**Background**
A young company wants a coffee kiosk for show rooms, malls and offices, where the barista is the attraction: a two-armed humanoid robot behind a U-shaped counter, under a canopy. It takes a paper cup, has a bean-to-cup machine fill it and serves it. Customers order and pay at the kiosk. An attendant is on call.

**Goals**
- Each arm carries 1 kg at full stretch.
- It handles 350 ml paper cups: 90 mm at the rim, 60 mm at the foot, 112 mm high, 0.4 kg full. A full cup must stay in the hand when power fails.
- At least two finished drinks can wait, each within 750 mm of the counter's front edge.
- Nobody can touch the robot while it moves; distances follow ISO 13855. Customers take their drinks themselves.
- The attendant refills cups and empties the machine's tray from outside.

**Constraints**
- About 20 kiosks a year.
- Footprint up to 3.6 × 2.6 m, height up to 2.6 m, mass up to 800 kg with appliances and water.
- Everything must enter through a door 1.0 m wide and 2.1 m high.
- The coffee machine is given: 344 mm wide, 512 mm deep, 706 mm high with its hopper, 2.7 kW.
- Supply: 230 V, 5 kW, through a 32 A plug to IEC 60309.
- Hands attach at a tool flange to ISO 9409-1-31.5-4-M5.
- Indoors, 10 to 30 °C, with spilt coffee and milk and daily wiping.
- The maker assembles and wires in its own hall, with a small metal and wood shop. Regional suppliers offer machining, sheet work, welding, casting, moulding, printing, plastics forming, joinery, coating and electronics.

## Design

**Handing a drink through the guard**

The hardest conflict is between a robot that nobody may touch and a cup that everybody must reach. Glass panes would need a moving hatch for each drink. I use light curtains of 14 mm resolution between the posts, at the front and both sides. A broken beam holds the axes still, so a drink is taken while the robot stands.

The distance behind the beams follows from stopping time. At full speed I assume 0.3 s, for which ISO 13855 asks 500 mm. If the cup stood that far back, its middle would be 477 + 500 + 45 = 1,022 mm from the counter's edge, and the brief allows 750. So a motion monitor limits speed by zone. Below 80 mm/s the robot should stop in 0.06 s, which needs 2,000 × 0.06 = 120 mm. The cup's rim stands 137 mm behind the beams, and its middle 660 mm from the edge.

**Why the torso turns**

A fixed torso is simpler, but its shoulders are 246 mm off the middle. The machine's spout is 688 mm to one side. A station equally far on the other side would be over 930 mm from that arm's shoulder, and the arm reaches 803, so cups would have to pass from hand to hand. A turning waist lets one arm do the whole job: rack behind, machine at the side, three pads in front. It turns ±200°, past half a turn, to reach every cup.

The right pad sets the arm's length. With the jaws level, the wrist is 534 mm from the shoulder; links of 300 and 290 mm give 590. The far left pad is reached only with the arm's plane turned outward.

**Seventeen axes from bought joints**

Developing a gearbox for 260 joints a year makes no sense. The waist and six axes per arm use bought modules with motor, 100:1 strain wave reducer, brake, encoders and driver. Two neck axes and two grippers use 12 V servos.

With the arm level and 1 kg in the hand, an estimated 3.8 kg of arm acts at 0.36 m:

- Shoulder: 9.81 × (1 × 0.80 + 3.8 × 0.36) = 21 N m, against 34 rated for swing and spread.
- Elbow, and twist with the elbow bent: about 9 N m, against 27.
- Wrist, and roll with the wrist bent: about 2.5 N m, against 7.7.
- Waist: no weight to lift. About 4 kg m² stopped from 60°/s in 0.3 s takes 14 N m, against 75.

Both arms stretched forward tip the torso with about 43 N m. A crossed roller ring of 55 × 120 × 15 takes most of this off the waist module. The 40 × 40 × 2 steel spine sees about 12 MPa.

**Forks instead of overhung joints**

Spread, elbow and wrist each sit in a fork: a bracket holds the module's back, a yoke sits on its output, and an idler cheek closes the fork over a 6802 bearing. The bearing's outer ring floats, because the module's own bearing already locates the axis. Open L-shaped pieces can be milled from 6061 with every face in reach of a cutter; a one-piece fork could not be closed over the module. An 8 mm pin in a groove of the cheek stops each hinge before its covers touch. Hollow 6061 links are turned.

The neck's pan axis runs in two 6805 bearings, and its servo turns it through four sliding pins, so the head's weight stays off the servo.

**Holding a cup without power**

Two meshed sectors of 7075 with parallel links keep the jaws parallel from a gap of 50 to 101 mm, measured at the pads' middles. Fully open, the curved pads' edges stand just over 91 mm apart, which still clears the 90 mm rim. The servo has no brake, so a spring closes the jaws. At the cup it is stretched from 43 to 59 mm at 0.5 N/mm, which gives 8 N, and 8 × 26/45 = 4.6 N at each jaw. The rubber pads lean 6.3° with the cup's wall. At rest, a full cup of 3.9 N then holds from a friction coefficient of about 0.30.

**A frame that passes the door**

A frame with fixed posts would be over 2 m tall and 1,990 mm deep, and would not pass a 1 m door. So the posts bolt on. The bare welded frame of steel tube is 882 mm high without castors, and passes on its side. It stands on eleven levelling castors of 250 kg each; four of its legs support the two rails under the robot's pedestal.

Worktops are 12 mm cast acrylic on 18 mm plywood: coloured through, wiped clean and polished when scratched. Over 20 K the acrylic moves (70 − 12) × 10⁻⁶ × 20 × 1,306 = 1.5 mm against the steel at a front post's outer side. The 6 mm silicone joint there takes 25%, which is also 1.5 mm, so it is gunned near 20 °C, from where the acrylic moves only half as far.

**Skin for twenty robots**

Moulds for large shells do not pay at 20 sets a year, and vacuum forming cannot make the bosses inside. The shells are printed in PA12 and painted, with insert lugs and conduit seats built in. The covers of shoulders, chest and back come in halves with a 10 mm deep rib as glue face. Only the face window, a plain skin, is vacuum formed from polycarbonate. Neck brackets and gripper hoods are cut and folded from 5052 sheet.

**Leads through a turning waist**

The torso's four leads rise through the hollow waist and hang free for 1,120 mm between two clamps, so 200° of turn twists them by 180° a metre. Beyond the shoulder, arm leads cross the joints mostly in outside conduits. The roll joint's loop is 267 mm long, where a quarter turn takes 246; the others' lengths must be worked out for the whole travel. Mains, supplies, computer and safety controls sit in a closed steel cabinet under the counter, cooled by a filter fan.

**Building and tending it**

Frame, pedestal and waist come first, then appliances, deck, worktops, cabinet and posts. Base panels and band follow. The belly's shell goes on the waist hub first, then the torso frame, which is built on the bench. Neck, the other shells, head and arms from the shoulder outward follow. Rear wall, canopy, machine, rack and service door close the job.

Milk, water and waste stand behind a locking rear door. Cups and the machine's tray are meant to be reached through a hatch in the rear wall, with 525 × 510 mm clear between its stops; a switch in its hinge stops the robot.

**Against the brief**

- Footprint and height: met, 3,160 × 2,294 mm over the rear stop button, and 2,345 mm.
- Door: met, 882 × 1,990 mm for the frame and 100 × 1,900 mm for the welded canopy, both on their sides.
- Mass: estimated at 650 to 720 kg; to be weighed.
- 1 kg per arm: met for the drives' torques. To be tested for the bearings inside the swing, twist and roll modules, which carry the arm's bending without a second support, and for the jaws' grip.
- Cup: met, with just over 91 mm between the open pads' edges, which close where the cup is 75 mm across. Hold without power: to be tested with wet cups while the arm brakes; if they slip, the spring must be stronger.
- Waiting drinks: met, three at 660 mm.
- Guarding: to be tested. The distances rest on assumed stopping times, which must be measured on the first kiosk. The arm fetches cups about 300 mm inside the hatch, where full speed needs 1,600 × 0.3 = 480 mm. So within 480 mm of the hatch the motion monitor must hold it under 250 mm/s. It should then stop in 0.1 s, which needs 1,600 × 0.1 = 160 mm, but each fetch takes longer.
- Attendant's access: not met for the tray, to be tested for the cups. The machine's tray begins about 780 mm inside the hatch and ends at 1,120, beyond an arm's reach, and the farthest cup hangs 425 mm to the side of the opening. The machine must move toward the rear wall, and the deck's openings for its hoses and leads out from under it; how far it moves has to be worked out with the robot's reach to the spout.
- Supply: not shown. Machine 2.7 kW, drives all at peak 1.8, the rest 0.5 make 5.0 kW before the supplies' losses. So the computer must limit the drives' joint peak to 1.5 kW, which may slow some moves. With supplies of an assumed 90% efficiency the kiosk then draws 2.7 + (1.5 + 0.5) / 0.9 = 4.9 kW, too close on estimates: the draw must be measured, and the limit lowered if need be.
- Tool flange: met, four M5 on 31.5 mm with a 20 mm pilot. Plug: met, 32 A to IEC 60309.
- Ordering and paying: met, by a terminal with screen and card slot on the right front post.
- Temperature: met at the post joints if they are gunned near 20 °C; to be tested in the cabinet.
- Spills and wiping: to be tested. Sleeves 20 mm high line the deck's openings for hoses and leads, and a collar surrounds the waist.
- Volume: no injection moulds are needed, but the hours for 20 kiosks a year have to be worked out.

Weak spots that stay open: the rack holds only four cups and four lids, so the attendant, who is only on call, returns often; it must grow, or the buyer be asked. Waist, swing, twist and roll have no hard stops, only their drivers' limits; they need stops, or proof that the motion monitor halts them before leads tear.

**Open points**

The model that follows doesn't have these changes yet:

- Machine nearer the rear wall, with its deck openings moved: holds up the release.
- Speed zone at the hatch, and peak limit of the drives: hold it up too.

design.py (build123d, millimetres) builds the pieces and their assembly, and ends with product, the parts list, where each made piece names the folder of its shop programs. Its other words: bodies: what moves as one, the first standing still; joins: how the copies of a body hold; joints: a tree, each at 0 in the pose drawn; loops: pins that close a linkage; couples: gears, screws, belts and cables; springs: their two ends; cables: drawn only; order: each copy with the way it comes from, and how far; show: about six seconds of the product at work; yearly: how many are made in a year; spec: the ratings, loads, sizes and flows of such a product; drives: what moves each axis; tools: tool points with their payload; tolerances: datums, sizes and fits that matter, by piece. Part 1 of 6:

FILE: design.py
"""Robot barista kiosk: a two-armed humanoid behind a U-shaped counter, with its coffee machine, cup rack and canopy."""

import math
from collections import namedtuple
from contextlib import contextmanager
from functools import cache

from build123d import *


# ================================================================ sizes
# ---- Skeleton. The robot's sizes count from its waist axis at the height of the worktop; it faces -y.
TOP = 1000  # worktop above the floor
WAIST_Y = 980  # waist axis behind the front posts
SHOULDER_X, SHOULDER_Z = 246, 326
UPPER_ARM, FOREARM = 300, 290
ELBOW_Z = SHOULDER_Z - UPPER_ARM
TOE_IN = 2  # degrees by which the forearms point inward
NECK_TILT_Z = 500

# ---- Fasteners. Screws in metal go in with medium threadlocker; the neck's and the grippers' with the weak kind.
PITCH = {2: 0.4, 2.5: 0.45, 3: 0.5, 4: 0.7, 5: 0.8, 6: 1, 10: 1.5, 12: 1.75, 25: 1.5}
CLEAR = {2: 2.2, 2.5: 2.9, 3: 3.4, 4: 4.5, 5: 5.5, 6: 6.6, 10: 11}
CAP_HEAD = {2: (3.8, 1.5), 2.5: (4.5, 2), 3: (5.5, 2.5), 4: (7, 3), 5: (8.5, 4), 6: (10, 5), 10: (16, 8)}  # across, key
BUTTON_HEAD = {3: (5.7, 1.65, 2), 4: (7.6, 2.2, 2.5), 5: (9.5, 2.75, 3), 10: (17.5, 5.5, 6)}  # across, high, key
COUNTERBORE = {2: 4.2, 3: 6.2, 4: 8, 5: 9.5}
INSERT_D, INSERT_L = 4, 5  # M3 heat-set insert
WOOD_INSERT_D, WOOD_INSERT_PILOT, WOOD_INSERT_L = 9, 7, 12
RIVET_NUT, RIVET_NUT_L, CLINCH_HOLE = {4: 6, 5: 7}, 12, 5.4
PANEL_SCREW, PANEL_PILOT, PANEL_CLEAR = 4.8, 3.7, 5.5
PIN, PIN_HOLE = 3, 3.1  # clocking pins
DOWEL, DOWEL_L, BASE_DOWEL, BASE_DOWEL_L = 5, 12, 6, 20  # a pair at each bolted face from the frame to the shoulders; half of each is pressed
DOWEL_SLOT, DOWEL_SLOT_DEEP = 7, 7  # for the second dowel of waist housing, hub and arm plates: it clocks, and leaves the distance free
SPIGOT_PLAY, PRESS = 0.04, 0.02  # what comes off a spigot, and off a hole that grips a bought pin
LEAD_IN, DUCT_D = 0.5, 14  # chamfers of seats; holes for leads
BUSH_WALL, BUSH_OVER, BUSH_GRIP = 1.5, 0.3, 0.975  # rubber bushes: wall as squeezed, oversize in the hole, bore as a share of what they hold

# ---- Joint modules: motor, 100:1 strain wave reducer, brake, two encoders and driver in one case
Module = namedtuple("Module", "d length bore spigot out_d out_pcd rear_pcd screw grams rated peak")
M80 = Module(80, 80.5, 18, 25, 56, 40, 64, 5, 1290, 75, 110)
M70 = Module(70, 68, 13, 16, 50, 38, 56, 4, 830, 34, 57)
M60 = Module(60, 66, 10, 16, 44, 32, 44, 4, 540, 27, 37)
M52 = Module(52, 65, 8, 16, 38, 28, 38, 3, 400, 7.7, 19)
SPIGOT_H, OUTPUT_PROUD, OUTPUT_H, MODULE_THREAD, SOCKET_Z = 2, 3, 13, 8, 8
PLUG, PLUG_IN, PLUG_OUT, WAIST_PLUG_OUT, WAIST_SOCKET_Y = (12, 8), 5, 6, 20, 26  # the waist module has its sockets in its back

# ---- Hollow links and forks
Tube = namedtuple("Tube", "module outside waist inside pcd screw")
ARM_TUBE, FOREARM_TUBE = Tube(M60, 58, 47, 42, 50, 4), Tube(M52, 50, 41, 36, 42, 3)
TUBE_FLOOR, TUBE_RIM = 8, 16
UPRIGHT, BRACKET_FOOT, CHEEK, YOKE_FOOT, IDLER, IDLER_GAP = 8, 9, 8, 10, 7, 1.5
# module; what the bracket stands on, its half width and reach; what the yoke carries, its half width and reach; the stop's radius, pin angles and groove
Hinge = namedtuple("Hinge", "module on half reach carries yoke_half yoke_reach stop_r pins groove")
SHOULDER = Hinge(M70, M70, 34, 53, M60, 33, 44, 25, (0, 90), (-10, 100))
ELBOW = Hinge(M60, ARM_TUBE, 30, 50, M52, 26, 50, 18.5, (0,), (-34, 109.5))
WRIST = Hinge(M52, FOREARM_TUBE, 25, 32, None, 25, 38, 18.5, (0,), (-94, 94))
BEARING_BORE, BEARING_D, BEARING_W = 15, 24, 5  # 6802
BEARING_SEAT = BEARING_W + 0.5  # the outer ring floats, for the module's own bearing locates the fork
AXLE_SEAT, AXLE_COLLAR, AXLE_BORE = 5.5, 17.6, 9
STOP_PIN, STOP_PIN_L, GROOVE_W, GROOVE_DEEP = 8, 14, 9, 5
IDLER_SCREW_Y = 15
CAP_SCREWS, SHELL_SCREWS, INNER_CAP_SCREW = (28, 27), (31, 22), 20
FLANGE_PCD, FLANGE_PILOT, FLANGE_PIN = 31.5, 20, 5  # tool flange ISO 9409-1-31.5-4-M5
A1_OUT_X = SHOULDER_X - SHOULDER.reach - BRACKET_FOOT
A3_REAR_Z = SHOULDER_Z - SHOULDER.yoke_reach - YOKE_FOOT
ARM_TUBE_Z = ELBOW_Z + ELBOW.reach + BRACKET_FOOT  # its lower end
A5_REAR = ELBOW.yoke_reach + YOKE_FOOT
TUBE_LENGTH = {ARM_TUBE: A3_REAR_Z - M60.length - ARM_TUBE_Z, FOREARM_TUBE: FOREARM - WRIST.reach - BRACKET_FOOT - A5_REAR - M52.length}

# ---- Serial-bus servo
SERVO_W, SERVO_NOSE, SERVO_TAIL, SERVO_H, HORN_D, HORN_H, HORN_PCD = 28.5, 11.25, 35.25, 34, 20.5, 2, 16
SERVO_HOLES = [(11, -8), (-11, -8), (-11, 32), (11, 32)]

# ---- Gripper, from the middle of the tool flange
PALM_HALF, PALM_H, PALM_T, DECK_L, DECK_T = 29.5, 24, 8, 82, 5
GEAR_MODULE, GEAR_TEETH, BACKLASH = 1.5, 18, 0.15
SECTOR_AT, LINK_AT = (GEAR_MODULE * GEAR_TEETH / 2, -50), (7, -74)
LINK_L, LINK_W, LINK_T, LINK_PLAY, LINK_Z, LINK_HUB, LINK_HUB_D = 45, 10, 4.8, 0.1, -10.4, 3, 9
SHUT, OPEN = 15, 56  # the links' angles at gaps of 50 and 101
SHUT_STOP = SHUT - 1  # the sectors' levers meet the gear guard's lip while the spring still pulls
PIVOT_D, SPRING_POST, SPRING_D, DRIVE_HUB = 4, 26, 12, 20.5
SPRING_WIRE, SPRING_COILS, SPRING_FREE, SPRING_PIN_L = 1.1, 20, 43, 10  # 0.5 N/mm: 4.5 N on each jaw at the cup, and 710 MPa in the hooks at full opening
GEAR_GUARD_HALF, GEAR_GUARD_Y, GEAR_GUARD_T, GEAR_GUARD_GAP, GEAR_GUARD_SCREW = 9.3, (-68.4, -66.4, -34, -23), 1.6, 0.6, (4.8, -28.5)  # y: its lip and its foot
FINGER_T, JAW_Y, JAW_R, JAW_GAP, JAW_ARC, PAD_T = 12, -165, 39, 50, 24, 2
PAD_H, PAD_LEAN, SHOE_SEAT, SHOE_HALF, FINGER_BACK = 26, 6.3, 31, 17, 38  # the pads lean as the cup's wall does
SHOE_PLAY = 0.8  # over the finger, whose plate is 12 +-0.5 as rolled; epoxy fills it
HOOD_T, HOOD_L, HOOD_TOP, HOOD_SILL, HOOD_SCREWS_Z, SENSOR_Z, SENSOR_D = 2, 108, 54, 9, (16, -14), 40, 18

# ---- Waist and torso frame
PEDESTAL, PEDESTAL_T, PEDESTAL_BOLTS, PEDESTAL_Z, PEDESTAL_PILOT = 200, 12, 160, -70, 90
HOUSING_D, HOUSING_BORE, HOUSING_FLOOR, HOUSING_PCD, RING_SUNK = 130, 96, 10, 113, 10
RING_BORE, RING_D, RING_W, RING_SPLIT, RING_IN_PCD, RING_OUT_PCD = 55, 120, 15, 85, 65, 105
HOUSING_Z, WAIST_PLUG_HOLE, WAIST_SCREW_SUNK = PEDESTAL_Z + PEDESTAL_T, 20, 3
HUB_Z = HOUSING_Z + HOUSING_FLOOR + M80.length
RING_Z = HUB_Z + 1.5
HUB_FLANGE, HUB_COLLAR, SHIM_T = 12, 78, 0.5
SPINE_Z = RING_Z + RING_W + 1 + HUB_FLANGE
SPINE, SPINE_FOOT_D, SPINE_FOOT_T, SPINE_PCD, BELLY_PCD = 40, 100, 10, 82, 117
LINER_D, LINER_BORE, LINER_FLARE, LINER_BELOW, LINER_GRIP = 17, 16, 23, 6, 0.09  # lines hub and hollow shaft, and ends below the housing
HARNESS = {"torso plus": (-3.3, 0), "torso minus": (3.3, 0), "torso 12 V": (0, -4.7), "torso bus": (0, 4.7)}  # each lead's place in the bundle
HARNESS_GLAND, HARNESS_GLAND_H, BRIDGE_Z, BRIDGE_T = 25, 26, 150, 3  # the lower clamp is 1,120 below the upper one: 180 degrees a metre at the waist's limit
SHELF_Z, PLATE_T, FRAME_HALF_Y, FRAME_TOP, ARM_PLATE_T = 270, 6, 45, 412, 10
FRAME_HALF_X = A1_OUT_X - M70.length
ARM_PLATE_X = FRAME_HALF_X - ARM_PLATE_T / 2
EDGE_SCREW_Y, EDGE_DOWEL_Y, CHEST_SCREWS_Z, FLANK_SCREWS = 22, 36, (310, 390), (35, 34)
BOARD_T, TORSO_BOARD, TORSO_BOARD_HOLES, TORSO_BOARD_Z, MOUNT_H = 1.6, (130, 70), (60, 30), 362, 6

# ---- Neck bearings and brackets
Bearing = namedtuple("Bearing", "bore ring d w")  # ring: across the inner ring
PAN_BEARING, TILT_BEARING = Bearing(25, 28.8, 37, 7), Bearing(4, 5.6, 9, 4)  # 6805 and 684
NECK_HOUSING_D, NECK_HOUSING_H, NECK_HOUSING_PCD, NECK_HOUSING_BORE, PAN_BEARINGS_Z = 54, 28, 46, 34.5, (4, 21)
SPINDLE_H, SPINDLE_FLANGE, SPINDLE_FLANGE_T, SPINDLE_COLLAR, SPINDLE_BORE, SPINDLE_FLOOR, SPINDLE_SCREWS = 39, 40, 6, 27.4, 21.5, 10, (8, 13.5)
SPINDLE_FOOT, SPINDLE_FLOAT = 21.2, 1  # it slides on the horn's four drive pins by this much either way
DRIVE_PIN_L = SPINDLE_FLOOR + 2 * SPINDLE_FLOAT
BRACKET_T, BRACKET_R = 3, 4
SPINDLE_Z, NECK_HOUSING_Z = FRAME_TOP + HORN_H + SPINDLE_FLOAT, FRAME_TOP + PLATE_T
NECK_Z = SPINDLE_Z + SPINDLE_H
TILT_X, TILT_CHEEK_X = (SERVO_H + HORN_H) / 2, -26.5
SLEEVE_SCREW_Y, HEAD_SEAT_Z, HEAD_SCREWS = 31, 545, [(3, 11), (-17, 11), (-17, -11), (3, -11)]
CARRIER_R, CARRIER_T = 46, 4

# ---- Skin. Rows are (place, from, to, from, to, fullness).
WALL, SEAM, BOSS = 2.5, 0.6, 9
CREASE_X, FLANK_X, WAISTLINE, YOKE_BACK = 136, 152, 226, 52
JOINT_RIB, JOINT_RIB_DEEP = 4, 10  # the trunk's shells are printed in halves, then glued, filled and painted as one
TRUNK = {  # at each x, (y, z) up the front, over the top and down the back
    0: ([(-94, 40), (-152, 100), (-180, 160), (-193, 250), (-171, 337), (-161, 396)], [(-120, 426), (-60, 448), (0, 457), (50, 452), (80, 432)], [(102, 350), (107, 250), (100, 170)]),
    70: ([(-90, 40), (-148, 100), (-177, 160), (-190, 250), (-168, 337), (-159, 395)], [(-118, 423), (-60, 445), (0, 454), (50, 448), (80, 427)], [(102, 350), (107, 250), (100, 170)]),
    CREASE_X: ([(-80, 40), (-138, 100), (-168, 160), (-181, 250), (-159, 337), (-153, 392)], [(-112, 410), (-60, 427), (0, 433), (50, 426), (80, 402)], [(101, 345), (106, 250), (99, 170)]),
    FLANK_X: ([(-66, 40), (-104, 100), (-122, 160), (-130, 250), (-128, 330), (-118, 378)], [(-92, 402), (-50, 420), (0, 426), (48, 419), (78, 395)], [(100, 340), (104, 250), (97, 170)]),
}
YOKE_LINE = [(0, 318), (33, 318), (50, 337), (137, 337), (160, 308)]  # x, z
ARCH = [(160, 48), (86, 90, 60), (40, 207, 38), (0, 207)]
YOKE_PANELS, NECK_HOLE, NECK_RIM_Z = (10, 122, 354, 382), 116, 434
YOKE_TIP_X = 29  # the yoke ends here behind the neck, short of a feather edge
BELLY = [(78, 112, -92, 76, 50), (96, 134, -120, 91, 48), (135, 148, -136, 100, 44), (175, 153, -141, 103, 40), (WAISTLINE, 155, -142, 104, 38)]  # z, half width, front, back, corner
DRUM = [(154, -106, 97, 420, 86), (170, -105, 96, 417, 85), (180, -96, 88, 405, 77)]  # x, front, back, top, corner
DRUM_BOTTOM, DRUM_MOUTH = 234, 112
YOKE_INSERTS, CHEST_INSERTS, BACK_INSERTS = [(-114, 346), (42, 407)], [(-118, 238), (-118, 296)], [(84, 256), (84, 350)]  # y, z
BIB_SCREW, BIB_SEAT, FLANK_TAB_SCREW, NECK_SCREW = (143, -130, 200), 7, (155, -100, 200), (50, 470)
BELLY_RIBS_Z, BELLY_RIB, BELLY_RIB_PROUD = (110, 150, 190), [(-80, -12), (-45, 0), (30, -26), (30, -14), (-45, 14), (-80, 0)], 4  # a chevron's corners are y, z
BELLY_ROLL, BELLY_ROLL_PROUD = (54, 158, 178), 3  # across its front: half width, from and to z
COLLAR_R, COLLAR_TOP, COLLAR_FOOT = 92, 74, 7
INNER_CAP = [(183, 74, 378, 42), (193, 84, 385, 46), (220, 85, 385, 46), (244, 84, 381, 42)]  # x, half depth, top, corner
OUTER_CAP = [(238, 79, 372, 38), (256, 78, 371, 38), (273, 74, 363, 38), (286, 65, 347, 36), (293, 52, 326, 32)]
INNER_CAP_BOTTOM, OUTER_CAP_BOTTOM, CAP_NOTCH = 222, 232, (264, -10)
ARM_COVER = [(56, -50, 50, -45, 45, 5), (100, -50, 50, -49, 49, 4.4), (155, -51, 51, -52, 52, 4), (216, -49, 49, -50, 50, 4)]
ARM_COVER_SCREWS = [(x, z) for x in (-36, 36) for z in (134, 186)]  # the driver passes between the conduits' elbows
ARM_VENTS_Z, ARM_VENT = range(140, 200, 13), (42, 22, 38, 4)  # at the back of its sides: from x, from and to y, height
ARM_COVER_LAND = (46, 99, 22)  # blunts the inner edge of the back's slanted rim: half width, z, corner
FOREARM_SHELL = [(-160, -40, 40, -39, 39, 2.8), (-132, -45, 45, -45, 47, 3), (-96, -48, 48, -47, 52, 3), (-A5_REAR, -46, 46, -44, 48, 3.2)]
FOREARM_LAND = (39, -91.5, 30)  # blunts the inner edge of the slanted rim: half width, y, corner
CUFF = [(-248, -31, 31, -31, 31, 2.8), (-225, -34, 34, -34, 34, 3), (-195, -36, 36, -36, 36, 3), (-163, -35, 35, -35, 35, 2.8)]
CUFF_RIM, CUFF_RIM_X = (19, 23), 38  # the oval round the conduit's entry: half its length and height
HEAD_HALF = [(100, -50, 28, 546, 620, 2), (94, -78, 52, 530, 644, 2.2), (80, -106, 75, 514, 664, 2.5), (50, -127, 92, 504, 678, 2.6), (0, -134, 98, 502, 682, 2.7)]
HEAD = [(-x, *rest) for x, *rest in HEAD_HALF] + HEAD_HALF[-2::-1]
EAR, EAR_D, EAR_RING, EAR_SCREW, EAR_DISH = (-8, 582), 40, 68, 11, (54, 3.5)
SCOOPS = [((101, -96, 603), (0, -0.45, -0.9), (0.8, -0.54, 0.27), 62, 27), ((88, -95, 537), (0.31, -0.25, 0.8), (0.7, -0.55, -0.44), 26, 13)]  # temple and jaw: middle, long axis, normal, half length, radius
WINDOW_RIM = (4, 1.5)  # wide and proud
WINDOW_HALF, WINDOW_AT, WINDOW_LEAN, WINDOW_LEDGE, BOND_LINE = 68, (-62, 592), 8, 2.5, 0.1
HELMET_COLLAR_R, NECK_R, MASK_Y, MASK_T = 64, 52, -94, 4
EYE, EYE_D, PUPIL_D = (30, 596), 46, 15
BROW, SMILE = ((30, 590), 38, 44, 58, 122), ((0, 575), 38, 45, 218, 322)  # middle, inner and outer radius, from and to degrees
FACE_BOARD, FACE_BOARD_HOLES, FACE_BOARD_Z, FACE_BOARD_GAP = (116, 110), [(-48, 563), (48, 563), (0, 626)], 586, 5
SPEAKER_D, SPEAKER_Y = 40, 48
CONDUIT_D, ELBOW_CONDUIT_D, THIN_CONDUIT_D = 22, 17, 11
Fitting = namedtuple("Fitting", "thread nut nut_h bore length")  # it locks into the conduit's ribs
FITTINGS = {CONDUIT_D: Fitting(20, 24, 6, 15, 28), ELBOW_CONDUIT_D: Fitting(16, 20, 5, 11.5, 24), THIN_CONDUIT_D: Fitting(12, 15, 5, 8.5, 20)}
FITTING_THREAD, FITTING_STOP, SEAT_T, ELBOW_FITTING_R = 11, 6, 4, 18
Socket = namedtuple("Socket", "at along d length mouth", defaults=(16, None))  # a fitting's seat, on the left arm; mouth: the way that a swivelling elbow points at rest
BELLY_SOCKETS = [Socket((x, 106, 150), (0, 1, 0), CONDUIT_D) for x in (90, 45)]  # low, so that the conduits are long enough for a raised arm
CAP_SOCKET = Socket((274, 80, 256), (0, 1, 0), CONDUIT_D, 24)  # its boss passes under the inner cap's rim
ARM_SOCKETS = [Socket((0, 53, z), (0, 1, 0), d, 13, (1, 0, 0)) for z, d in ((154, CONDUIT_D), (116, ELBOW_CONDUIT_D))]  # they point backward when the arm's back turns to the belly
SHELL_SOCKETS = [Socket((54, -86, -6), (1, 0, 0), ELBOW_CONDUIT_D), Socket((52, -124, 4), (1, 0, 0), THIN_CONDUIT_D)]
CUFF_SOCKET, CUFF_HOLE_D, ROLL_LOOP_X = Socket((40, -196, 0), (1, 0, 0), THIN_CONDUIT_D, 12), 7, 165  # the loop is 267 long; a quarter turn of the forearm takes 246
RELEASE_SOCKET, RELEASE_BUTTON_D = Socket((-38, -176, 0), (-1, 0, 0), THIN_CONDUIT_D, 10), 14  # the brake release button on the cuff's inner side

# ---- Counter, in the kiosk's frame
COUNTER_X, COUNTER_FRONT, COUNTER_BACK, COUNTER_R, COUNTER_SEAM = 1580, -370, 1900, 440, 100
WELL_X, WELL_Y, DECK_TOP = 1180, 550, 960
TOP_JOINT, SUBTOP_GAP = 6, 2  # 20 K move the acrylic by 1.5 at a post, a quarter of its silicone joint
SURFACE_T, PLY_T, THIN_PLY_T, SKIN_T = 12, 18, 9, 6
BAND_BOTTOM, LIGHT_LINES, LIGHT_H, OUTER_STRIP = 795, (839, 932), 12, 44
RIB_T, RIB_DEEP, FRONT_RIBS, CORNER_RIBS, SIDE_RIBS_Y = 12, 120, 6, (-60, -30), (490, 970, 1450, 1880)
LINE_LEADS_Y, SPLICE, SPLICES_Y = (1530, 1550), (200, 240), (-330, -30, 240)
PADS_X, PAD_Y, PAD = (-525, -180, 165), 222, (225, 355)
SET_DOWN = [(x + 33, PAD_Y + 68) for x in PADS_X]  # where a cup is put on each pad; the far one is reached with the arm turned outward
PAD_SENSOR_D, PAD_SENSOR_L = 30, 60  # one under each of those places
BASE_X, BASE_FRONT, BASE_BACK, BASE_R, BASE_Z = 1430, -130, 1860, 320, (100, 890)
POST, POST_WALL, POST_TOP, FRONT_POST, REAR_POST, POST_BOLT_Y, PLUG_T = 100, 3, 2100, (1250, 50), (1280, 1850), 25, 10
EDGE_BREAK = 0.3  # on the cut edges of posts, beams and the harness bridge
POST_DUCT, BUTTON_HOLE, BUTTON_ROOM, BUTTONS_AT, BUTTON_PITCH, BUTTON_PLATE = 20, 22.3, 34, (68, 1200), 64, (50, 150, 2)  # on the right side of each front post
TERMINAL, TERMINAL_AT = (70, 140, 20), (59, 1400)  # on the right post's outer face
CURTAIN, CURTAIN_Z, CURTAIN_EAR, CURTAIN_EARS_Z = (24, 15, 1020), 1512, (16, 3, 9), 400  # a stick along its beams, across them and high; an ear's size, thickness and hole
FRONT_CURTAIN_X, SIDE_CURTAIN_X, CURTAIN_DUCT, CURTAIN_DUCT_Z = 1232, 1288, 10, 2060  # behind the front posts, and from them to the rear ones
WALL_Y, WALL_TOP, WALL_SCREW_X, WALL_SCREWS_Z = 1800, 2180, 1262, (1335, 1700, 2065)
HATCH_X, HATCH_Z, HATCH_GAP, HATCH_STOP, HATCH_HINGES_Z, HATCH_LOCK_Z = (-935, -410), (1000, 1550), 2, 20, (1110, 1440), 1275  # in the wall behind the coffee machine
HATCH_LEAD_HOLE = ((HATCH_X[0] - 24, 1812), 10)  # in the deck
PIER_X, PIER_Y, PIER_SCREWS_Z = 385, 1660, (1210, 1520, 1830, 2140)
BOX_FRONT_L, BOX_SIDE_L, BOX_SIDE_Y, BOX_HALF, BOX_BOW, BOX_T, BOX_BELOW, BOX_OUT = 1030, 1150, 975, 95, 55, 4, 95, 30
GUARD_AT = (90, -70)
BOX_ABOVE, LED_BAR_L, SIDE_GUARD_Y, CLEAT_L, CLEAT_W = 195, 900, 1175, 180, 20
GUARD_SIZE = (90, 60, 12)
CUP_RIM, CUP_FOOT, CUP_H, CUP_ON_PAD = 90, 60, 112, SET_DOWN[1]
RACK_AT, RACK_PITCH, RACK_CUPS, RACK_DEEP, RACK_H, LID_SHELF_H, LID_D = (-174, 1515), 126, 4, 110, 166, 42, 90
RACK_T, RACK_R, RACK_FOOT, RACK_CUP_Y, RACK_LEG_ROOM = 3, 4, 25, -35, 15
RACK_STAY_Y, RACK_STAY_W = (-25, 15), 5  # at its foot and its top
MACHINE_AT, MACHINE_HALF, MACHINE_DEEP, MACHINE_H = (-1176, 850), 172, 412, 612

# ---- Kiosk frame
RAIL, RAIL_WALL, SIDE_RAIL_W, RAIL_X, SIDE_RAIL_FRONT = 40, 2, 80, 1265, -90
RAIL_TOP = TOP - SURFACE_T - PLY_T
DECK_RAIL_TOP = RAIL_TOP - RAIL
CROSS_RAILS_Y, DECK_RAILS_Y, LEGS_Y, PEDESTAL_LEG_X = (BASE_FRONT + THIN_PLY_T + 1.5 * RAIL, 520), (600, 1740), (150, 1600), 160
COUNTER_LEGS_X = ((-450, 450), (0,))  # under each cross rail; the front battens bear on the first two
OUTRIGGER_L, OUTRIGGERS_Y, OUTRIGGER_SCREW_X = 240, (-10, 250, 730, 1210, 1690), 1490
PEDESTAL_RAILS_Y = (WAIST_Y - PEDESTAL_BOLTS / 2, WAIST_Y + PEDESTAL_BOLTS / 2)
SLEEVE_D, SLEEVE_WALL = 16, 2.5  # crush sleeves for the M10 bolts
LEG_Z, FOOT_PLATE_T, LOW_RAIL_Z, FLOOR_RAILS_Y = 100, 12, 120, (1250, LEGS_Y[1])
TOP_SCREWS_X, SIDE_SCREWS_Y, FORMER_SCREW_X, LOW_SCREWS_Y, FLOOR_SCREWS_X = (-1000, -350, -60, 60, 350, 1000), (400, 1400), 1240, (500, 1150), (80, 1040)
FORMER_X, FORMER_WAIST_X, BATTEN_SCREW_X, FLOOR_X, FLOOR_BACK, SERVICE_SCREW_X = 1030, 1210, 1070, (20, 1060), 1846, 450
FRAME_EARTH_X, APRON_STOP_X, APRON_Z = 1120, 640, 928

# ---- Wet side, behind the left rear door
APPLIANCES = {"Water pump": (-700, 1320), "Milk cooler": (-250, 1610), "Spill tray": (-730, 1625)}
IN_TRAY = {"Water bottle": (-885, 1660), "Waste bucket": (-590, 1660)}
TRAY, TRAY_T, PUMP, COOLER, LEVEL_SENSOR = (600, 400, 80), 3, (230, 130, 170), (240, 420, 470), (60, 40, 24)
HOSE_HOLE, LEAD_HOLE, UPSTAND = ((-880, 1130), 60), ((-980, 1130), 30), 20  # in the deck; their sleeves stand above spills
JAMB_W, HINGES_Z, HINGE_SCREWS, HINGE_LEAF, LOCK_AT = 70, (260, 740), (18, 15), (30, 50, 5), (35, 620)

# ---- Control cabinet, behind the right rear panel. Its sizes count from the middle of its back, as seen from its cover
CABINET_AT, CABINET_HALF, CABINET_DEEP, CABINET_T, CABINET_RIM = (560, 1480), 300, 250, 1.5, 25
CABINET_FEET, COVER_SCREW, PANEL_BOSS, PANEL_BOSS_H = [(x, z) for x in (-240, 240) for z in (70, 180)], 287, 255, 15
PANEL_HALF, PANEL_T, DIN_L, DIN_ROWS, DIN_SCREWS_X, EARTH_STUD = 275, 2, 530, (-130, 120), (-220, 0, 220), (115, -240)
PANEL_HOLE = 5.8  # ISO 273 coarse for M5, as the cabinet's bosses are welded in
BODY_STUD, COVER_STUD, STUD_H = (-170, 130), (180, -20), 8  # welded earth bosses: y and z in the wall, x and y in the cover
SIDE_FITTINGS_Z, SWITCH_Y, CORD_Y, CORD_D, CORD_GLAND, WIRING_Z = 200, -80, -230, 14, 25, 205
VENT, VENT_BEZEL, VENT_PROUD, VENT_WALL, VENT_BARB, FILTER_DEEP, FAN_DEEP = 125, 148, 6, 2, 0.6, 24, 58  # the usual opening for filter fans of 55 m3/h
FAN_AT, OUTLET_AT = (-10, 92), (200, 125)  # y and z in the side walls: air comes in between the rails, and leaves high on the other side
ROOF_Z, GLAND_PLATE, GLAND_PLATE_SCREWS, ROOF_OPENING = 198, (420, 80), (197, 27), (360, 52)
GLANDS_X, GLAND_HOLE = {"machine": 165, "pump": 130, "cooler": 95}, 16.2
ENTRY_X, ENTRY, ENTRY_PITCH = -55, (222, 42), (14, 20)
ENTRY_LEADS = {  # the diameter of each lead that the cable entry grips
    "frame earth": 4, "lower line": 4, "upper line": 4, "front bar": 4, "right bar": 4, "left bar": 4, "waist power": 5, "torso plus": 4.5, "torso minus": 4.5, "torso 12 V": 6,
    "front guard": 4, "right guard": 4, "left guard": 4, "right front curtain": 4, "left front curtain": 4, "right rear curtain": 4, "left rear curtain": 4, "hatch": 4,
    "rear stop": 5, "right buttons": 5, "left buttons": 5, "waist bus": 5, "torso bus": 6, "recipes": 5, "terminal": 5, "level": 4, "pad 1": 4, "pad 2": 4, "pad 3": 4,
}

# ================================================================ modelling helpers
X, Y, Z = Vector(1, 0, 0), Vector(0, 1, 0), Vector(0, 0, 1)
FAR = 800
CUT, KEEP = Mode.SUBTRACT, Mode.INTERSECT
ON_FLOOR = (Align.CENTER, Align.CENTER, Align.MIN)


def polar(r, angle):
    return r * math.cos(math.radians(angle)), r * math.sin(math.radians(angle))


def circle_of(pcd, count, start=0):
    return [polar(pcd / 2, start + k * 360 / count) for k in range(count)]


def corners(x, y):
    return [(x, y), (-x, y), (-x, -y), (x, -y)]


def rounded(u0, u1, v0, v1, r):
    return [(u0, v0, r), (u1, v0, r), (u1, v1, r), (u0, v1, r)]


def both_sides(half):
    """A whole outline from its right half."""
    return [*half, *((-p[0], *p[1:]) for p in reversed(half) if p[0])]


def across(axis, at):
    """The plane square to "x" (its points are y, z), "y" (x, z) or "z" (x, y)."""
    return {"x": Plane.YZ.offset(at), "y": Plane.XZ.offset(-at), "z": Plane.XY.offset(at)}[axis]


def outline(points, plane=Plane.XY):
    """A face through corners (u, v) or (u, v, radius)."""
    face = Face(Wire.make_polygon([p[:2] for p in points]))
    for u, v, r in (p for p in points if len(p) > 2):
        face = face.fillet_2d(r, [face.vertices().sort_by_distance((u, v, 0))[0]])
    return plane * face


def prism(points, axis, low, high):
    return Solid.extrude(outline(points, across(axis, low)), {"x": X, "y": Y, "z": Z}[axis] * (high - low))


def block(x0, x1, y0, y1, z0, z1):
    (x0, x1), (y0, y1), (z0, z1) = sorted((x0, x1)), sorted((y0, y1)), sorted((z0, z1))
    return Solid.make_box(x1 - x0, y1 - y0, z1 - z0, Plane((x0, y0, z0)))


def rod(at, along, d, length):
    return Solid.make_cylinder(d / 2, length, Plane(at, z_dir=along))


def half_section(points):
    """(radius, height) corners, to be revolved about z."""
    return outline(points, Plane.XZ)


def arc_band(middle, inner, outer, start, end, round_ends=False):
    """The face between two radii and two angles."""
    at = lambda r, a: Vector(*middle) + Vector(*polar(r, a))
    mean, half, between = (inner + outer) / 2, (outer - inner) / 2, (start + end) / 2
    edges = [Edge.make_three_point_arc(at(r, start), at(r, between), at(r, end)) for r in (inner, outer)]
    for a, turn in ((start, -90), (end, 90)):
        tip = at(mean, a) + Vector(*polar(half, a + turn))
        edges.append(Edge.make_three_point_arc(at(inner, a), tip, at(outer, a)) if round_ends else Edge.make_line(at(inner, a), at(outer, a)))
    return Face(Wire(edges))


def folded(path, t, radius, plane):
    """The edge of a sheet folded square along this middle line; radius is the inner one."""
    points = [Vector(*p) for p in path]
    ways = [(b - a).normalized() for a, b in zip(points, points[1:])]
    lefts = [Z.cross(way) for way in ways]
    sides = []
    for side in (1, -1):
        line = [tuple(points[0] + lefts[0] * side * t / 2)[:2]]
        for k in range(1, len(points) - 1):
            inside = ways[k - 1].cross(ways[k]).Z * side > 0
            line.append((*tuple(points[k] + (lefts[k - 1] + lefts[k]) * side * t / 2)[:2], radius + (0 if inside else t)))
        sides.append(line + [tuple(points[-1] + lefts[-1] * side * t / 2)[:2]])
    return outline(sides[0] + sides[1][::-1], plane)


def oval(plane, u0, u1, v0, v1, fullness):
    """A closed curve within these bounds. Fullness 2 is an ellipse, 5 nearly a rectangle."""
    points = []
    for k in range(24):
        c, s = polar(1, 270 + k * 15)
        r = (abs(c) ** fullness + abs(s) ** fullness) ** (-1 / fullness)
        points.append(plane.from_local_coords(((u0 + u1 + (u1 - u0) * r * c) / 2, (v0 + v1 + (v1 - v0) * r * s) / 2)))
    return Wire([Edge.make_spline(points, periodic=True, parameters=list(range(25)))])


def flowing(rows, axis, wall=0.0, closed=(False, False)):
    """A smooth body through rows along an axis. With a wall it is the room inside, which runs past an open end."""
    wires = []
    for k, (at, *bounds, fullness) in enumerate(rows):
        before, after = rows[max(k - 1, 0)], rows[min(k + 1, len(rows) - 1)]
        if wall:
            slopes = [(after[i] - before[i]) / (after[0] - before[0]) for i in range(1, 5)]
            shift = {0: wall if closed[0] else -1, len(rows) - 1: -wall if closed[1] else 1}.get(k, 0)
            at, bounds = at + shift, [b + s * shift + way * wall * math.hypot(1, s) for b, s, way in zip(bounds, slopes, (1, -1, 1, -1))]
        wires.append(oval(across(axis, at), *bounds, fullness))
    return Solid.make_loft(wires)


# A hole enters at a point and runs along a direction. kind: "plain", "tap" or "ream"; head: a counterbore's diameter and depth.
Bore = namedtuple("Bore", "at along d depth kind blind head", defaults=("plain", False, None))


def clear(at, along, screw, depth, sunk=0):
    return Bore(at, along, CLEAR[screw], depth, head=(COUNTERBORE[screw], sunk) if sunk else None)


def tapped(at, along, screw, depth, blind=True):
    return Bore(at, along, screw, depth, "tap", blind)


def dowel_seat(at, along):
    return Bore(at, along, DOWEL - PRESS, DOWEL_L / 2, "ream", True)


def dowel_hole(at, along, depth, d=DOWEL):
    return Bore(at, along, d + PRESS, depth, "ream")


def insert_hole(at, along):
    return Bore(at, along, INSERT_D, INSERT_L + 2.5)


def drilling(bore):
    """Diameter and full depth of the drill that opens a hole."""
    if bore.kind == "tap":
        return round(bore.d - PITCH[bore.d] + 0.001, 2 if bore.d < 3 else 1), bore.depth + 2.5 * PITCH[bore.d] * bore.blind
    if bore.kind == "ream":
        return round(bore.d - 0.2, 1), bore.depth + 0.55 * bore.blind
    return bore.d, bore.depth


def holes(bores):
    """What these holes take away; a blind one ends in the drill's point."""
    solids = []
    for bore in bores:
        core, deep = drilling(bore)
        mouth = [(0, 0), (bore.head[0] / 2, 0), (bore.head[0] / 2, bore.head[1]), (bore.d / 2, bore.head[1])] if bore.head else [(0, 0), (bore.d / 2, 0)]
        run_out = [(core / 2, bore.depth), (core / 2, deep)] if deep > bore.depth else []
        section = half_section([*mouth, (bore.d / 2, bore.depth), *run_out, (0, deep + 0.3 * core * bore.blind)])
        solids.append(Plane(bore.at, z_dir=bore.along) * Solid.revolve(section, 360, Axis.Z))
    return solids


def lead_in(at, along, d):
    """The chamfer at the mouth of a seat."""
    return Solid.make_cone(d / 2 + LEAD_IN, d / 2, LEAD_IN, Plane(at, z_dir=along))


def flat_piece(points, thickness, bores=(), openings=()):
    """A piece cut from sheet, lying on z = 0."""
    with BuildPart() as piece:
        extrude(outline(points), thickness, dir=Z)
        for opening in openings:
            extrude(outline(opening), thickness, dir=Z, mode=CUT)
        if bores:
            add(holes(bores), mode=CUT)
    return piece.part


def mirrored(part, plane=Plane.YZ):
    with BuildPart() as piece:
        mirror(part, about=plane)
    return piece.part


# ================================================================ standard parts
def hexagon(across_flats, z):
    return outline(circle_of(across_flats / math.cos(math.pi / 6), 6), Plane.XY.offset(z))


def make_cap_screw(d, length):
    head, key = CAP_HEAD[d]
    with BuildPart() as screw:
        revolve(half_section([(0, -length), (0.38 * d, -length), (d / 2, 0.12 * d - length), (d / 2, 0), (head / 2, 0), (head / 2, 0.9 * d), (0.45 * head, d), (0, d)]))
        extrude(hexagon(key, d), 0.55 * d, dir=-Z, mode=CUT)
    return screw.part


def make_button_screw(d, length):
    head, high, key = BUTTON_HEAD[d]
    with BuildPart() as screw:
        revolve(half_section([(0, -length), (0.38 * d, -length), (d / 2, 0.12 * d - length), (d / 2, 0), (head / 2, 0), (head / 2, 0.2 * high), (0.38 * head, 0.7 * high), (0.23 * head, high), (0, high)]))
        extrude(hexagon(key, high), 0.6 * high, dir=-Z, mode=CUT)
    return screw.part


def make_panel_screw(length):
    d = PANEL_SCREW
    with BuildPart() as screw:
        revolve(half_section([(0, -length), (0.1 * d, -length), (d / 2, 0.8 * d - length), (d / 2, 0), (0.95 * d, 0), (0.95 * d, 0.48 * d), (0.62 * d, 0.83 * d), (0, 0.83 * d)]))
        add([block(-2.3, 2.3, -0.5, 0.5, 2, 5), block(-0.5, 0.5, -2.3, 2.3, 2, 5)], mode=CUT)
    return screw.part


def make_shoulder_screw(shoulder):
    with BuildPart() as screw:
        r = PIVOT_D / 2 - 0.02
        revolve(half_section([(0, -shoulder - 4), (1.5, -shoulder - 4), (1.5, -shoulder), (r, -shoulder), (r, 0), (3.5, 0), (3.5, 3), (0, 3)]))
        extrude(hexagon(2, 3), 1.6, dir=-Z, mode=CUT)
    return screw.part


def make_drive_pin():
    """A 3 mm shoulder screw with an M2 thread."""
    with BuildPart() as screw:
        r = PIN / 2 - 0.02
        revolve(half_section([(0, -DRIVE_PIN_L - 4), (1, -DRIVE_PIN_L - 4), (1, -DRIVE_PIN_L), (r, -DRIVE_PIN_L), (r, 0), (2.5, 0), (2.5, 2), (0, 2)]))
        extrude(hexagon(1.5, 2), 1.2, dir=-Z, mode=CUT)
    return screw.part


def make_nut(bore, across_flats, high):
    with BuildPart() as nut:
        extrude(hexagon(across_flats, 0), high, dir=Z)
        Cylinder(bore / 2, high, align=ON_FLOOR, mode=CUT)
    return nut.part


def make_lock_nut(d, across_flats, hexagon_h, high):
    with BuildPart() as nut:
        add([make_nut(d, across_flats, hexagon_h), make_ring(d, across_flats - 1, hexagon_h, high)])
    return nut.part


def make_clinch_nut():
    with BuildPart() as nut:
        revolve(half_section([(2, -0.9), (CLINCH_HOLE / 2, -0.9), (CLINCH_HOLE / 2, 0), (3.95, 0), (3.95, 2), (2, 2)]))
    return nut.part


def make_ring(bore, outside, z0, z1):
    with BuildPart() as ring:
        revolve(half_section([(bore / 2, z0), (outside / 2, z0), (outside / 2, z1), (bore / 2, z1)]))
    return ring.part


def make_pin(d, length):
    with BuildPart() as pin:
        Cylinder(d / 2, length, align=ON_FLOOR)
        chamfer(pin.edges().filter_by(GeomType.CIRCLE), 0.3)
    return pin.part


def make_box(x, y, z, edge=3):
    with BuildPart() as box:
        extrude(outline(rounded(-x / 2, x / 2, -y / 2, y / 2, edge)), z, dir=Z)
    return box.part


def make_conduit_fitting(d):
    """Its thread points to -z from the face that bears."""
    thread, nut, _, bore, length = FITTINGS[d]
    with BuildPart() as fitting:
        revolve(half_section([(bore / 2, -FITTING_THREAD), (thread / 2, -FITTING_THREAD), (thread / 2, 0), (d / 2 + 1.5, 0), (d / 2 + 1.5, FITTING_STOP), (d / 2 + 3, FITTING_STOP + 2), (d / 2 + 3, length - 1),
                              (d / 2 + 2, length), (d / 2, length), (d / 2, FITTING_STOP), (bore / 2, FITTING_STOP)]))
        add(make_nut(bore, nut + 3, FITTING_STOP))
    return fitting.part


def make_elbow_fitting(d):
    """Its thread points to -z from the face that bears, and its mouth to +x."""
    (thread, nut, _, bore, length), r = FITTINGS[d], ELBOW_FITTING_R
    deep, mouth = length - FITTING_STOP, Plane((r, 0, r), z_dir=X)
    bend = lambda across: Solid.revolve(Face(Wire.make_circle(across / 2)), 90, Axis((r, 0, 0), Y))
    with BuildPart() as fitting:
        extrude(hexagon(nut + 3, 0), 3, dir=Z)
        add([rod((0, 0, 0), -Z, thread, FITTING_THREAD), bend(thread + 1)])
        add(mouth * Solid.revolve(half_section([(0, -1), (d / 2 + 2, -1), (d / 2 + 3, 0), (d / 2 + 3, deep - 1), (d / 2 + 2, deep), (d / 2, deep), (d / 2, 0), (0, 0)]), 360, Axis.Z))
        add([rod((0, 0, 0), -Z, bore + 0.5, FITTING_THREAD), bend(bore)], mode=CUT)
    return fitting.part


def make_release_button():
    """M12 x 1 barrel behind a flat bezel, which stands on z = 0."""
    r, thread = RELEASE_BUTTON_D / 2, FITTINGS[THIN_CONDUIT_D].thread / 2
    with BuildPart() as button:
        revolve(half_section([(0, -FITTING_THREAD), (thread, -FITTING_THREAD), (thread, 0), (r, 0), (r, 1), (r - 0.5, 1.5), (r - 2, 1.5), (r - 2, 1), (0, 1)]))
    return button.part


def make_plug(proud, less=0.0):
    """Stands on the floor of a module's socket, which grips it."""
    with BuildPart() as body:
        Box(PLUG[0] - less, PLUG[1] - less, PLUG_IN + proud, align=ON_FLOOR)
        chamfer(body.faces().sort_by(Axis.Z)[-1].edges(), 1)
    return body.part


# ================================================================ bought drives
def rear_points(module):
    return circle_of(module.rear_pcd, 4, 45)


def output_points(module):
    return circle_of(module.out_pcd, 6, 30)


def case_threads(module):
    return [Bore((x, y, 0), Z, module.screw, MODULE_THREAD) for x, y in rear_points(module)]


def output_threads(module):
    return [Bore((x, y, module.length), -Z, module.screw, MODULE_THREAD) for x, y in output_points(module)]


def module_sockets(module):
    """The floors of a module's two sockets."""
    if module is M80:
        return [Plane((0, side * WAIST_SOCKET_Y, PLUG_IN), x_dir=X, z_dir=-Z) for side in (1, -1)]
    return [Plane((0, side * (module.d / 2 - PLUG_IN), SOCKET_Z), x_dir=X, z_dir=Y * side) for side in (1, -1)]


def make_module_case(module):
    """Finned case with a centring spigot and a clocking pin on its back, and two keyed sockets for the daisy chain."""
    r, front, seat, spigot = module.d / 2, module.length - OUTPUT_PROUD, module.length - OUTPUT_H - 0.1, (module.spigot - SPIGOT_PLAY) / 2
    fins = [p for z in range(18, 38, 4) for p in ((r, z), (r - 1.5, z), (r - 1.5, z + 2), (r, z + 2))]
    with BuildPart() as case:
        revolve(half_section([(module.bore / 2, -SPIGOT_H), (spigot - LEAD_IN, -SPIGOT_H), (spigot, LEAD_IN - SPIGOT_H), (spigot, 0), (r - 1, 0), (r, 1), *fins, (r, front - 1), (r - 1, front),
                              (module.out_d / 2 + 0.05, front), (module.out_d / 2 + 0.05, seat), (module.bore / 2, seat)]))
        add(rod((module.rear_pcd / 2, 0, 0), -Z, PIN, 3))
        add([floor * make_plug(PLUG_OUT, 2 * PRESS) for floor in module_sockets(module)], mode=CUT)
        add(holes(case_threads(module)), mode=CUT)
    return case.part


def make_module_output(module):
    face, spigot = module.length, (module.spigot - SPIGOT_PLAY) / 2
    with BuildPart() as output:
        revolve(half_section([(module.bore / 2, face - OUTPUT_H), (module.out_d / 2, face - OUTPUT_H), (module.out_d / 2, face), (spigot, face), (spigot, face + SPIGOT_H - LEAD_IN),
                              (spigot - LEAD_IN, face + SPIGOT_H), (module.bore / 2, face + SPIGOT_H)]))
        add(rod((module.out_pcd / 2, 0, face), Z, PIN, 3))
        add(holes(output_threads(module)), mode=CUT)
    return output.part


HORN_POINTS = circle_of(HORN_PCD, 4, 45)
SERVO_THREADS = [Bore((x, y, z), way, 2.5, 5) for x, y in SERVO_HOLES for z, way in ((0, Z), (SERVO_H, -Z))]
HORN_THREADS = [Bore((x, y, SERVO_H + HORN_H), -Z, 2, 4.5) for x, y in HORN_POINTS]


def servo_output(play):
    """The horn on its shaft, which the last gear keeps in the case."""
    return [rod((0, 0, SERVO_H - deep - play), Z, d + play, high + 2 * play) for deep, d, high in ((4, HORN_D, 4 + HORN_H), (7, 8, 3), (10, 16, 3))]


def make_servo_case():
    with BuildPart() as case:
        extrude(outline(rounded(-SERVO_W / 2, SERVO_W / 2, -SERVO_NOSE, SERVO_TAIL, 2)), SERVO_H, dir=Z)
        add([*servo_output(0.1), rod((0, 0, 0), Z, 8, 2)], mode=CUT)  # for the output, and for an idler's screw
        add(block(-5, 5, SERVO_TAIL - 4, SERVO_TAIL, 12, 18), mode=CUT)  # bus socket
        add(holes(SERVO_THREADS), mode=CUT)
    return case.part


def make_servo_horn():
    with BuildPart() as horn:
        add(servo_output(0))
        add(holes(HORN_THREADS), mode=CUT)
    return horn.part


RING_IN_POINTS, RING_OUT_POINTS = circle_of(RING_IN_PCD, 8, 22.5), circle_of(RING_OUT_PCD, 8, 22.5)
RING_THREADS = [Bore((x, y, RING_W), -Z, 5, RING_W) for x, y in RING_IN_POINTS]


def make_roller_ring_inner():
    with BuildPart() as ring:
        add(make_ring(RING_BORE, RING_SPLIT - 0.1, 0, RING_W))
        add(holes(RING_THREADS), mode=CUT)
    return ring.part


def make_roller_ring_outer():
    with BuildPart() as ring:
        add(make_ring(RING_SPLIT, RING_D, 0, RING_W))
        add(holes(clear((x, y, RING_W), -Z, 5, RING_W, 5.4) for x, y in RING_OUT_POINTS), mode=CUT)
    return ring.part


# ================================================================ forks and hollow links
# A fork's pieces have the hinge along x. The bracket's foot lies toward +z, the yoke's toward -z.
def rear_x(hinge):
    return UPRIGHT / 2 - hinge.module.length / 2


def output_x(hinge):
    return rear_x(hinge) + hinge.module.length


def idler_x(hinge):
    return rear_x(hinge) - UPRIGHT - IDLER_GAP


def rim_points(tube):
    return circle_of(tube.pcd, 4, 45)

def bracket_holes(hinge):
    """Holes of the upright, of the foot, and in the foot's edges."""
    module, on, back, sole = hinge.module, hinge.on, rear_x(hinge) - UPRIGHT, hinge.reach + BRACKET_FOOT
    upright = [clear((back, y, z), X, module.screw, UPRIGHT, module.screw + 0.2) for y, z in rear_points(module)]
    upright += [Bore((back, 0, 0), X, module.spigot, UPRIGHT, "ream"), Bore((back, 0, module.rear_pcd / 2), X, PIN_HOLE, UPRIGHT)]
    upright += [Bore((back, *polar(hinge.stop_r, angle - 90)), X, STOP_PIN - PRESS, UPRIGHT, "ream") for angle in hinge.pins]
    if isinstance(on, Tube):
        foot = [clear((x, y, sole), -Z, on.screw, BRACKET_FOOT) for x, y in rim_points(on)]
        foot += [Bore((0, 0, sole + SPIGOT_H), -Z, 22, BRACKET_FOOT + SPIGOT_H), Bore((-on.pcd / 2, 0, sole), -Z, PIN_HOLE, BRACKET_FOOT)]
        return upright, foot, []
    foot = [clear((x, y, sole), -Z, on.screw, BRACKET_FOOT) for x, y in output_points(on)]
    foot += [Bore((0, 0, sole), -Z, on.spigot, BRACKET_FOOT, "ream"), Bore((on.out_pcd / 2, 0, sole), -Z, PIN_HOLE, BRACKET_FOOT)]
    return upright, foot, [tapped((x, y, sole - BRACKET_FOOT / 2), -Y * (y / hinge.half), 3, 8) for x, y in corners(INNER_CAP_SCREW, hinge.half)]


def make_bracket(hinge):
    """Stands on the link before it, and holds the module by its back."""
    half, rear, sole, on_tube = hinge.half, rear_x(hinge), hinge.reach + BRACKET_FOOT, isinstance(hinge.on, Tube)
    toe = half - 1 if on_tube else 8
    with BuildPart() as bracket:
        with BuildSketch(across("x", rear - UPRIGHT)):
            Circle(half)
            Rectangle(2 * half, sole, align=(Align.CENTER, Align.MIN))
        extrude(amount=UPRIGHT)
        extrude(outline([(rear, -half), (half, -half, toe), (half, half, toe), (rear, half)], across("z", hinge.reach)), BRACKET_FOOT, dir=Z)
        if on_tube:
            r = (hinge.on.inside - SPIGOT_PLAY) / 2
            revolve(half_section([(0, sole), (r, sole), (r, sole + SPIGOT_H - LEAD_IN), (r - LEAD_IN, sole + SPIGOT_H), (0, sole + SPIGOT_H)]))
        else:
            add(lead_in((0, 0, sole), -Z, hinge.on.spigot), mode=CUT)
        add(holes(bore for face in bracket_holes(hinge) for bore in face), mode=CUT)
        add(lead_in((rear, 0, 0), -X, hinge.module.spigot), mode=CUT)
    return bracket.part


FLANGE_POINTS = circle_of(FLANGE_PCD, 4, 45)


def yoke_holes(hinge):
    """Holes of the cheek, of the foot, and in the foot's end."""
    module, carried, face, sole = hinge.module, hinge.carries, output_x(hinge) + CHEEK, -hinge.yoke_reach - YOKE_FOOT
    cheek = [clear((face, y, z), -X, module.screw, CHEEK, module.screw + 0.2) for z, y in output_points(module)]
    cheek += [Bore((face, 0, 0), -X, module.spigot, CHEEK, "ream"), Bore((face, 0, -module.out_pcd / 2), -X, PIN_HOLE, CHEEK)]
    if carried:
        foot = [clear((x, y, sole), Z, carried.screw, YOKE_FOOT) for x, y in rear_points(carried)]
        foot += [Bore((0, 0, sole), Z, carried.spigot, YOKE_FOOT, "ream"), Bore((carried.rear_pcd / 2, 0, sole), Z, PIN_HOLE, YOKE_FOOT)]
    else:
        foot = [tapped((x, y, sole), Z, 5, YOKE_FOOT, False) for x, y in FLANGE_POINTS]
        foot += [Bore((0, 0, sole), Z, FLANGE_PILOT, YOKE_FOOT, "ream"), Bore((FLANGE_PCD / 2, 0, sole), Z, FLANGE_PIN - PRESS, YOKE_FOOT, "ream")]
    if hinge is SHOULDER:
        foot += [tapped((x, y, sole), Z, 3, YOKE_FOOT, False) for x, y in corners(*CAP_SCREWS)]
    if hinge is ELBOW:
        foot += [clear((x, y, sole), Z, 3, YOKE_FOOT) for x, y in corners(*SHELL_SCREWS)]
    end = [tapped((idler_x(hinge), y, sole + YOKE_FOOT / 2), X, 4, 9) for y in (-IDLER_SCREW_Y, IDLER_SCREW_Y)]
    return cheek, foot, end + [Bore((idler_x(hinge), 0, sole + YOKE_FOOT / 2), X, PIN - PRESS, 4, "ream", True)]


def make_yoke(hinge):
    """Sits on the module's output, and carries the next module or the gripper."""
    half, out, sole = hinge.yoke_half, output_x(hinge), -hinge.yoke_reach - YOKE_FOOT
    with BuildPart() as yoke:
        with BuildSketch(across("x", out)):
            Circle(half)
            Rectangle(2 * half, -sole, align=(Align.CENTER, Align.MAX))
        extrude(amount=CHEEK)
        add(block(idler_x(hinge), out, -half, half, sole, -hinge.yoke_reach))
        add(holes(bore for face in yoke_holes(hinge) for bore in face), mode=CUT)
        add([lead_in((out, 0, 0), X, hinge.module.spigot), lead_in((0, 0, sole), Z, hinge.carries.spigot if hinge.carries else FLANGE_PILOT)], mode=CUT)
    return yoke.part


def idler_holes(hinge):
    """Holes from the inner face and from the outer one."""
    z = -hinge.yoke_reach - YOKE_FOOT / 2
    inner = [Bore((0, 0, 0), -X, 20, IDLER), Bore((0, 0, z), -X, PIN_HOLE, IDLER)]
    return inner, [clear((-IDLER, y, z), X, 4, IDLER, 4) for y in (-IDLER_SCREW_Y, IDLER_SCREW_Y)]


def stop_groove(hinge, wide=GROOVE_W):
    return arc_band((0, 0), hinge.stop_r - wide / 2, hinge.stop_r + wide / 2, hinge.groove[0] - 90, hinge.groove[1] - 90, True)


def make_idler(hinge):
    """Closes the fork over the support bearing; the stop pin runs in its groove. Its inner face is at x = 0."""
    with BuildPart() as idler:
        with BuildSketch(across("x", -IDLER)):
            Circle(hinge.yoke_half)
            Rectangle(2 * hinge.yoke_half, hinge.yoke_reach + YOKE_FOOT, align=(Align.CENTER, Align.MAX))
        extrude(amount=IDLER)
        add([rod((0, 0, 0), -X, BEARING_D, BEARING_SEAT), lead_in((0, 0, 0), -X, BEARING_D)], mode=CUT)  # seat 24 H7, which slides over a 6802
        extrude(Plane.YZ * stop_groove(hinge), GROOVE_DEEP, dir=-X, mode=CUT)
        add(holes(bore for face in idler_holes(hinge) for bore in face), mode=CUT)
    return idler.part


AXLE_PRESS, AXLE_JOURNAL = M60.spigot + 0.04, BEARING_BORE + 0.01


def make_stub_axle():
    seat, journal, tip = AXLE_PRESS / 2, AXLE_JOURNAL / 2, IDLER_GAP + BEARING_W
    with BuildPart() as axle:
        revolve(half_section([(AXLE_BORE / 2, -AXLE_SEAT), (seat - LEAD_IN, -AXLE_SEAT), (seat, LEAD_IN - AXLE_SEAT), (seat, 0), (AXLE_COLLAR / 2, 0), (AXLE_COLLAR / 2, IDLER_GAP),
                              (journal, IDLER_GAP), (journal, tip - LEAD_IN), (journal - LEAD_IN, tip), (AXLE_BORE / 2, tip)]))
    return axle.part


def tube_holes(tube):
    module, length = tube.module, TUBE_LENGTH[tube]
    bores = [clear((x, y, 0), Z, module.screw, TUBE_FLOOR) for x, y in output_points(module)] + [Bore((module.out_pcd / 2, 0, 0), Z, PIN_HOLE, TUBE_FLOOR)]
    bores += [tapped((x, y, length), -Z, tube.screw, 9) for x, y in rim_points(tube)] + [Bore((-tube.pcd / 2, 0, length), -Z, PIN - PRESS, 4, "ream", True)]
    bores += [tapped((0, side * tube.outside / 2, length - TUBE_RIM / 2), -Y * side, 3, (tube.outside - tube.inside) / 2 + 0.5, False) for side in (1, -1)]
    bores += [tapped((0, -tube.outside / 2, TUBE_FLOOR / 2), Y, 3, 7)] * (tube is ARM_TUBE)
    ports, z = ([-Y], A3_REAR_Z - M60.length - ARM_SOCKETS[0].at[2]) if tube is ARM_TUBE else ([X, -X], -CUFF_SOCKET.at[1] - A5_REAR - M52.length)
    return bores + [Bore(tuple(port * (tube.waist / 2) + Z * z), -port, DUCT_D, 8) for port in ports]


def tube_outside(tube):
    rim, waist, length = tube.outside / 2, tube.waist / 2, TUBE_LENGTH[tube]
    flare = 2 * (rim - waist)
    return [(rim - LEAD_IN, 0), (rim, LEAD_IN), (rim, TUBE_FLOOR), (waist, TUBE_FLOOR + flare), (waist, length - TUBE_RIM - flare), (rim, length - TUBE_RIM), (rim, length - LEAD_IN), (rim - LEAD_IN, length)]


def make_tube(tube):
    """A hollow link. Its floor, at z = 0, is screwed to a module's output; its rim carries a bracket."""
    bore, pilot, length = tube.inside / 2, tube.module.spigot / 2, TUBE_LENGTH[tube]
    with BuildPart() as link:
        revolve(half_section([*tube_outside(tube), (bore + LEAD_IN, length), (bore, length - LEAD_IN), (bore, TUBE_FLOOR), (pilot, TUBE_FLOOR), (pilot, LEAD_IN), (pilot + LEAD_IN, 0)]))
        add(holes(tube_holes(tube)), mode=CUT)
    return link.part


# ================================================================ gripper
GEAR_GUARD_POINTS, GEAR_GUARD_Z = [(side * GEAR_GUARD_SCREW[0], GEAR_GUARD_SCREW[1]) for side in (1, -1)], LINK_Z - GEAR_GUARD_GAP - GEAR_GUARD_T


def palm_holes():
    """Holes of the back plate, of the deck, and in the back plate's edges."""
    sx, sy = SECTOR_AT
    plate = [clear((x, 0, z), -Y, 5, PALM_T) for x, z in FLANGE_POINTS] + [Bore((FLANGE_PCD / 2, 0, 0), -Y, FLANGE_PIN + 0.1, 5, blind=True)]
    plate += [Bore((0, SPIGOT_H, 0), -Y, 10, PALM_T + SPIGOT_H)]
    deck = [clear((sx + x, sy + y, DECK_T / 2), -Z, 2.5, DECK_T) for x, y in SERVO_HOLES] + [Bore((sx, sy, DECK_T / 2), -Z, DRIVE_HUB + 1, DECK_T)]
    deck += [tapped((x, y, DECK_T / 2), -Z, 3, DECK_T, False) for x, y in ((-sx, sy), LINK_AT, (-LINK_AT[0], LINK_AT[1]), *GEAR_GUARD_POINTS)]
    return plate, deck, [tapped((side * PALM_HALF, -PALM_T / 2, z), -X * side, 3, 8) for side in (1, -1) for z in HOOD_SCREWS_Z]


def make_palm():
    r = (FLANGE_PILOT - SPIGOT_PLAY) / 2
    with BuildPart() as palm:
        add(block(-PALM_HALF, PALM_HALF, -PALM_T, 0, -PALM_H, PALM_H))
        add(block(-PALM_HALF, PALM_HALF, -DECK_L, -PALM_T, -DECK_T / 2, DECK_T / 2))
        revolve(outline([(0, 0), (r, 0), (r, SPIGOT_H - LEAD_IN), (r - LEAD_IN, SPIGOT_H), (0, SPIGOT_H)]), Axis.Y)
        add(holes(bore for face in palm_holes() for bore in face), mode=CUT)
    return palm.part


def make_gear_guard():
    """Shuts in the sectors' mesh from below, before and behind. Its lip stands between their levers, and stops jaws that are pushed shut"""
    (front, lip, foot, back), deck, stop = GEAR_GUARD_Y, -DECK_T / 2, math.radians(SHUT_STOP)
    lever_edge = [(SECTOR_AT[0] + (SECTOR_AT[1] - y) * math.tan(stop) - LINK_W / 2 / math.cos(stop), y) for y in (front, lip)]
    with BuildPart() as guard:
        add(prism(rounded(front, back, GEAR_GUARD_Z, deck, 0.5), "x", -GEAR_GUARD_HALF, GEAR_GUARD_HALF))
        add(block(-FAR, FAR, lip, foot, GEAR_GUARD_Z + GEAR_GUARD_T, deck), mode=CUT)
        add(prism(both_sides(lever_edge), "z", GEAR_GUARD_Z, deck))
        add(holes(clear((x, y, GEAR_GUARD_Z), Z, 3, deck - GEAR_GUARD_Z) for x, y in GEAR_GUARD_POINTS), mode=CUT)
    return guard.part


def tooth(angle):
    """One involute tooth that points this way."""
    pitch = GEAR_MODULE * GEAR_TEETH / 2
    base, tip, involute = pitch * math.cos(math.radians(20)), pitch + GEAR_MODULE, lambda a: math.tan(a) - a
    half = lambda r: math.degrees((math.pi * GEAR_MODULE - BACKLASH) / (4 * pitch) + involute(math.radians(20)) - involute(math.acos(min(base / r, 1))))
    radii = [base + (tip - base) * k / 4 for k in range(5)]
    flanks = [[Vector(*polar(r, angle + side * half(r))) for r in radii] for side in (1, -1)]
    roots = [Vector(*polar(pitch - 2 * GEAR_MODULE, angle + side * half(base))) for side in (1, -1)]
    lines = [(flanks[0][-1], flanks[1][-1]), (flanks[1][0], roots[1]), (roots[1], roots[0]), (roots[0], flanks[0][0])]
    return Face(Wire([*(Edge.make_spline(flank) for flank in flanks), *(Edge.make_line(*line) for line in lines)]))


DRIVE_HUB_TOP = DECK_T / 2 - HORN_H - LINK_Z
HORN_SCREW_SUNK = 2
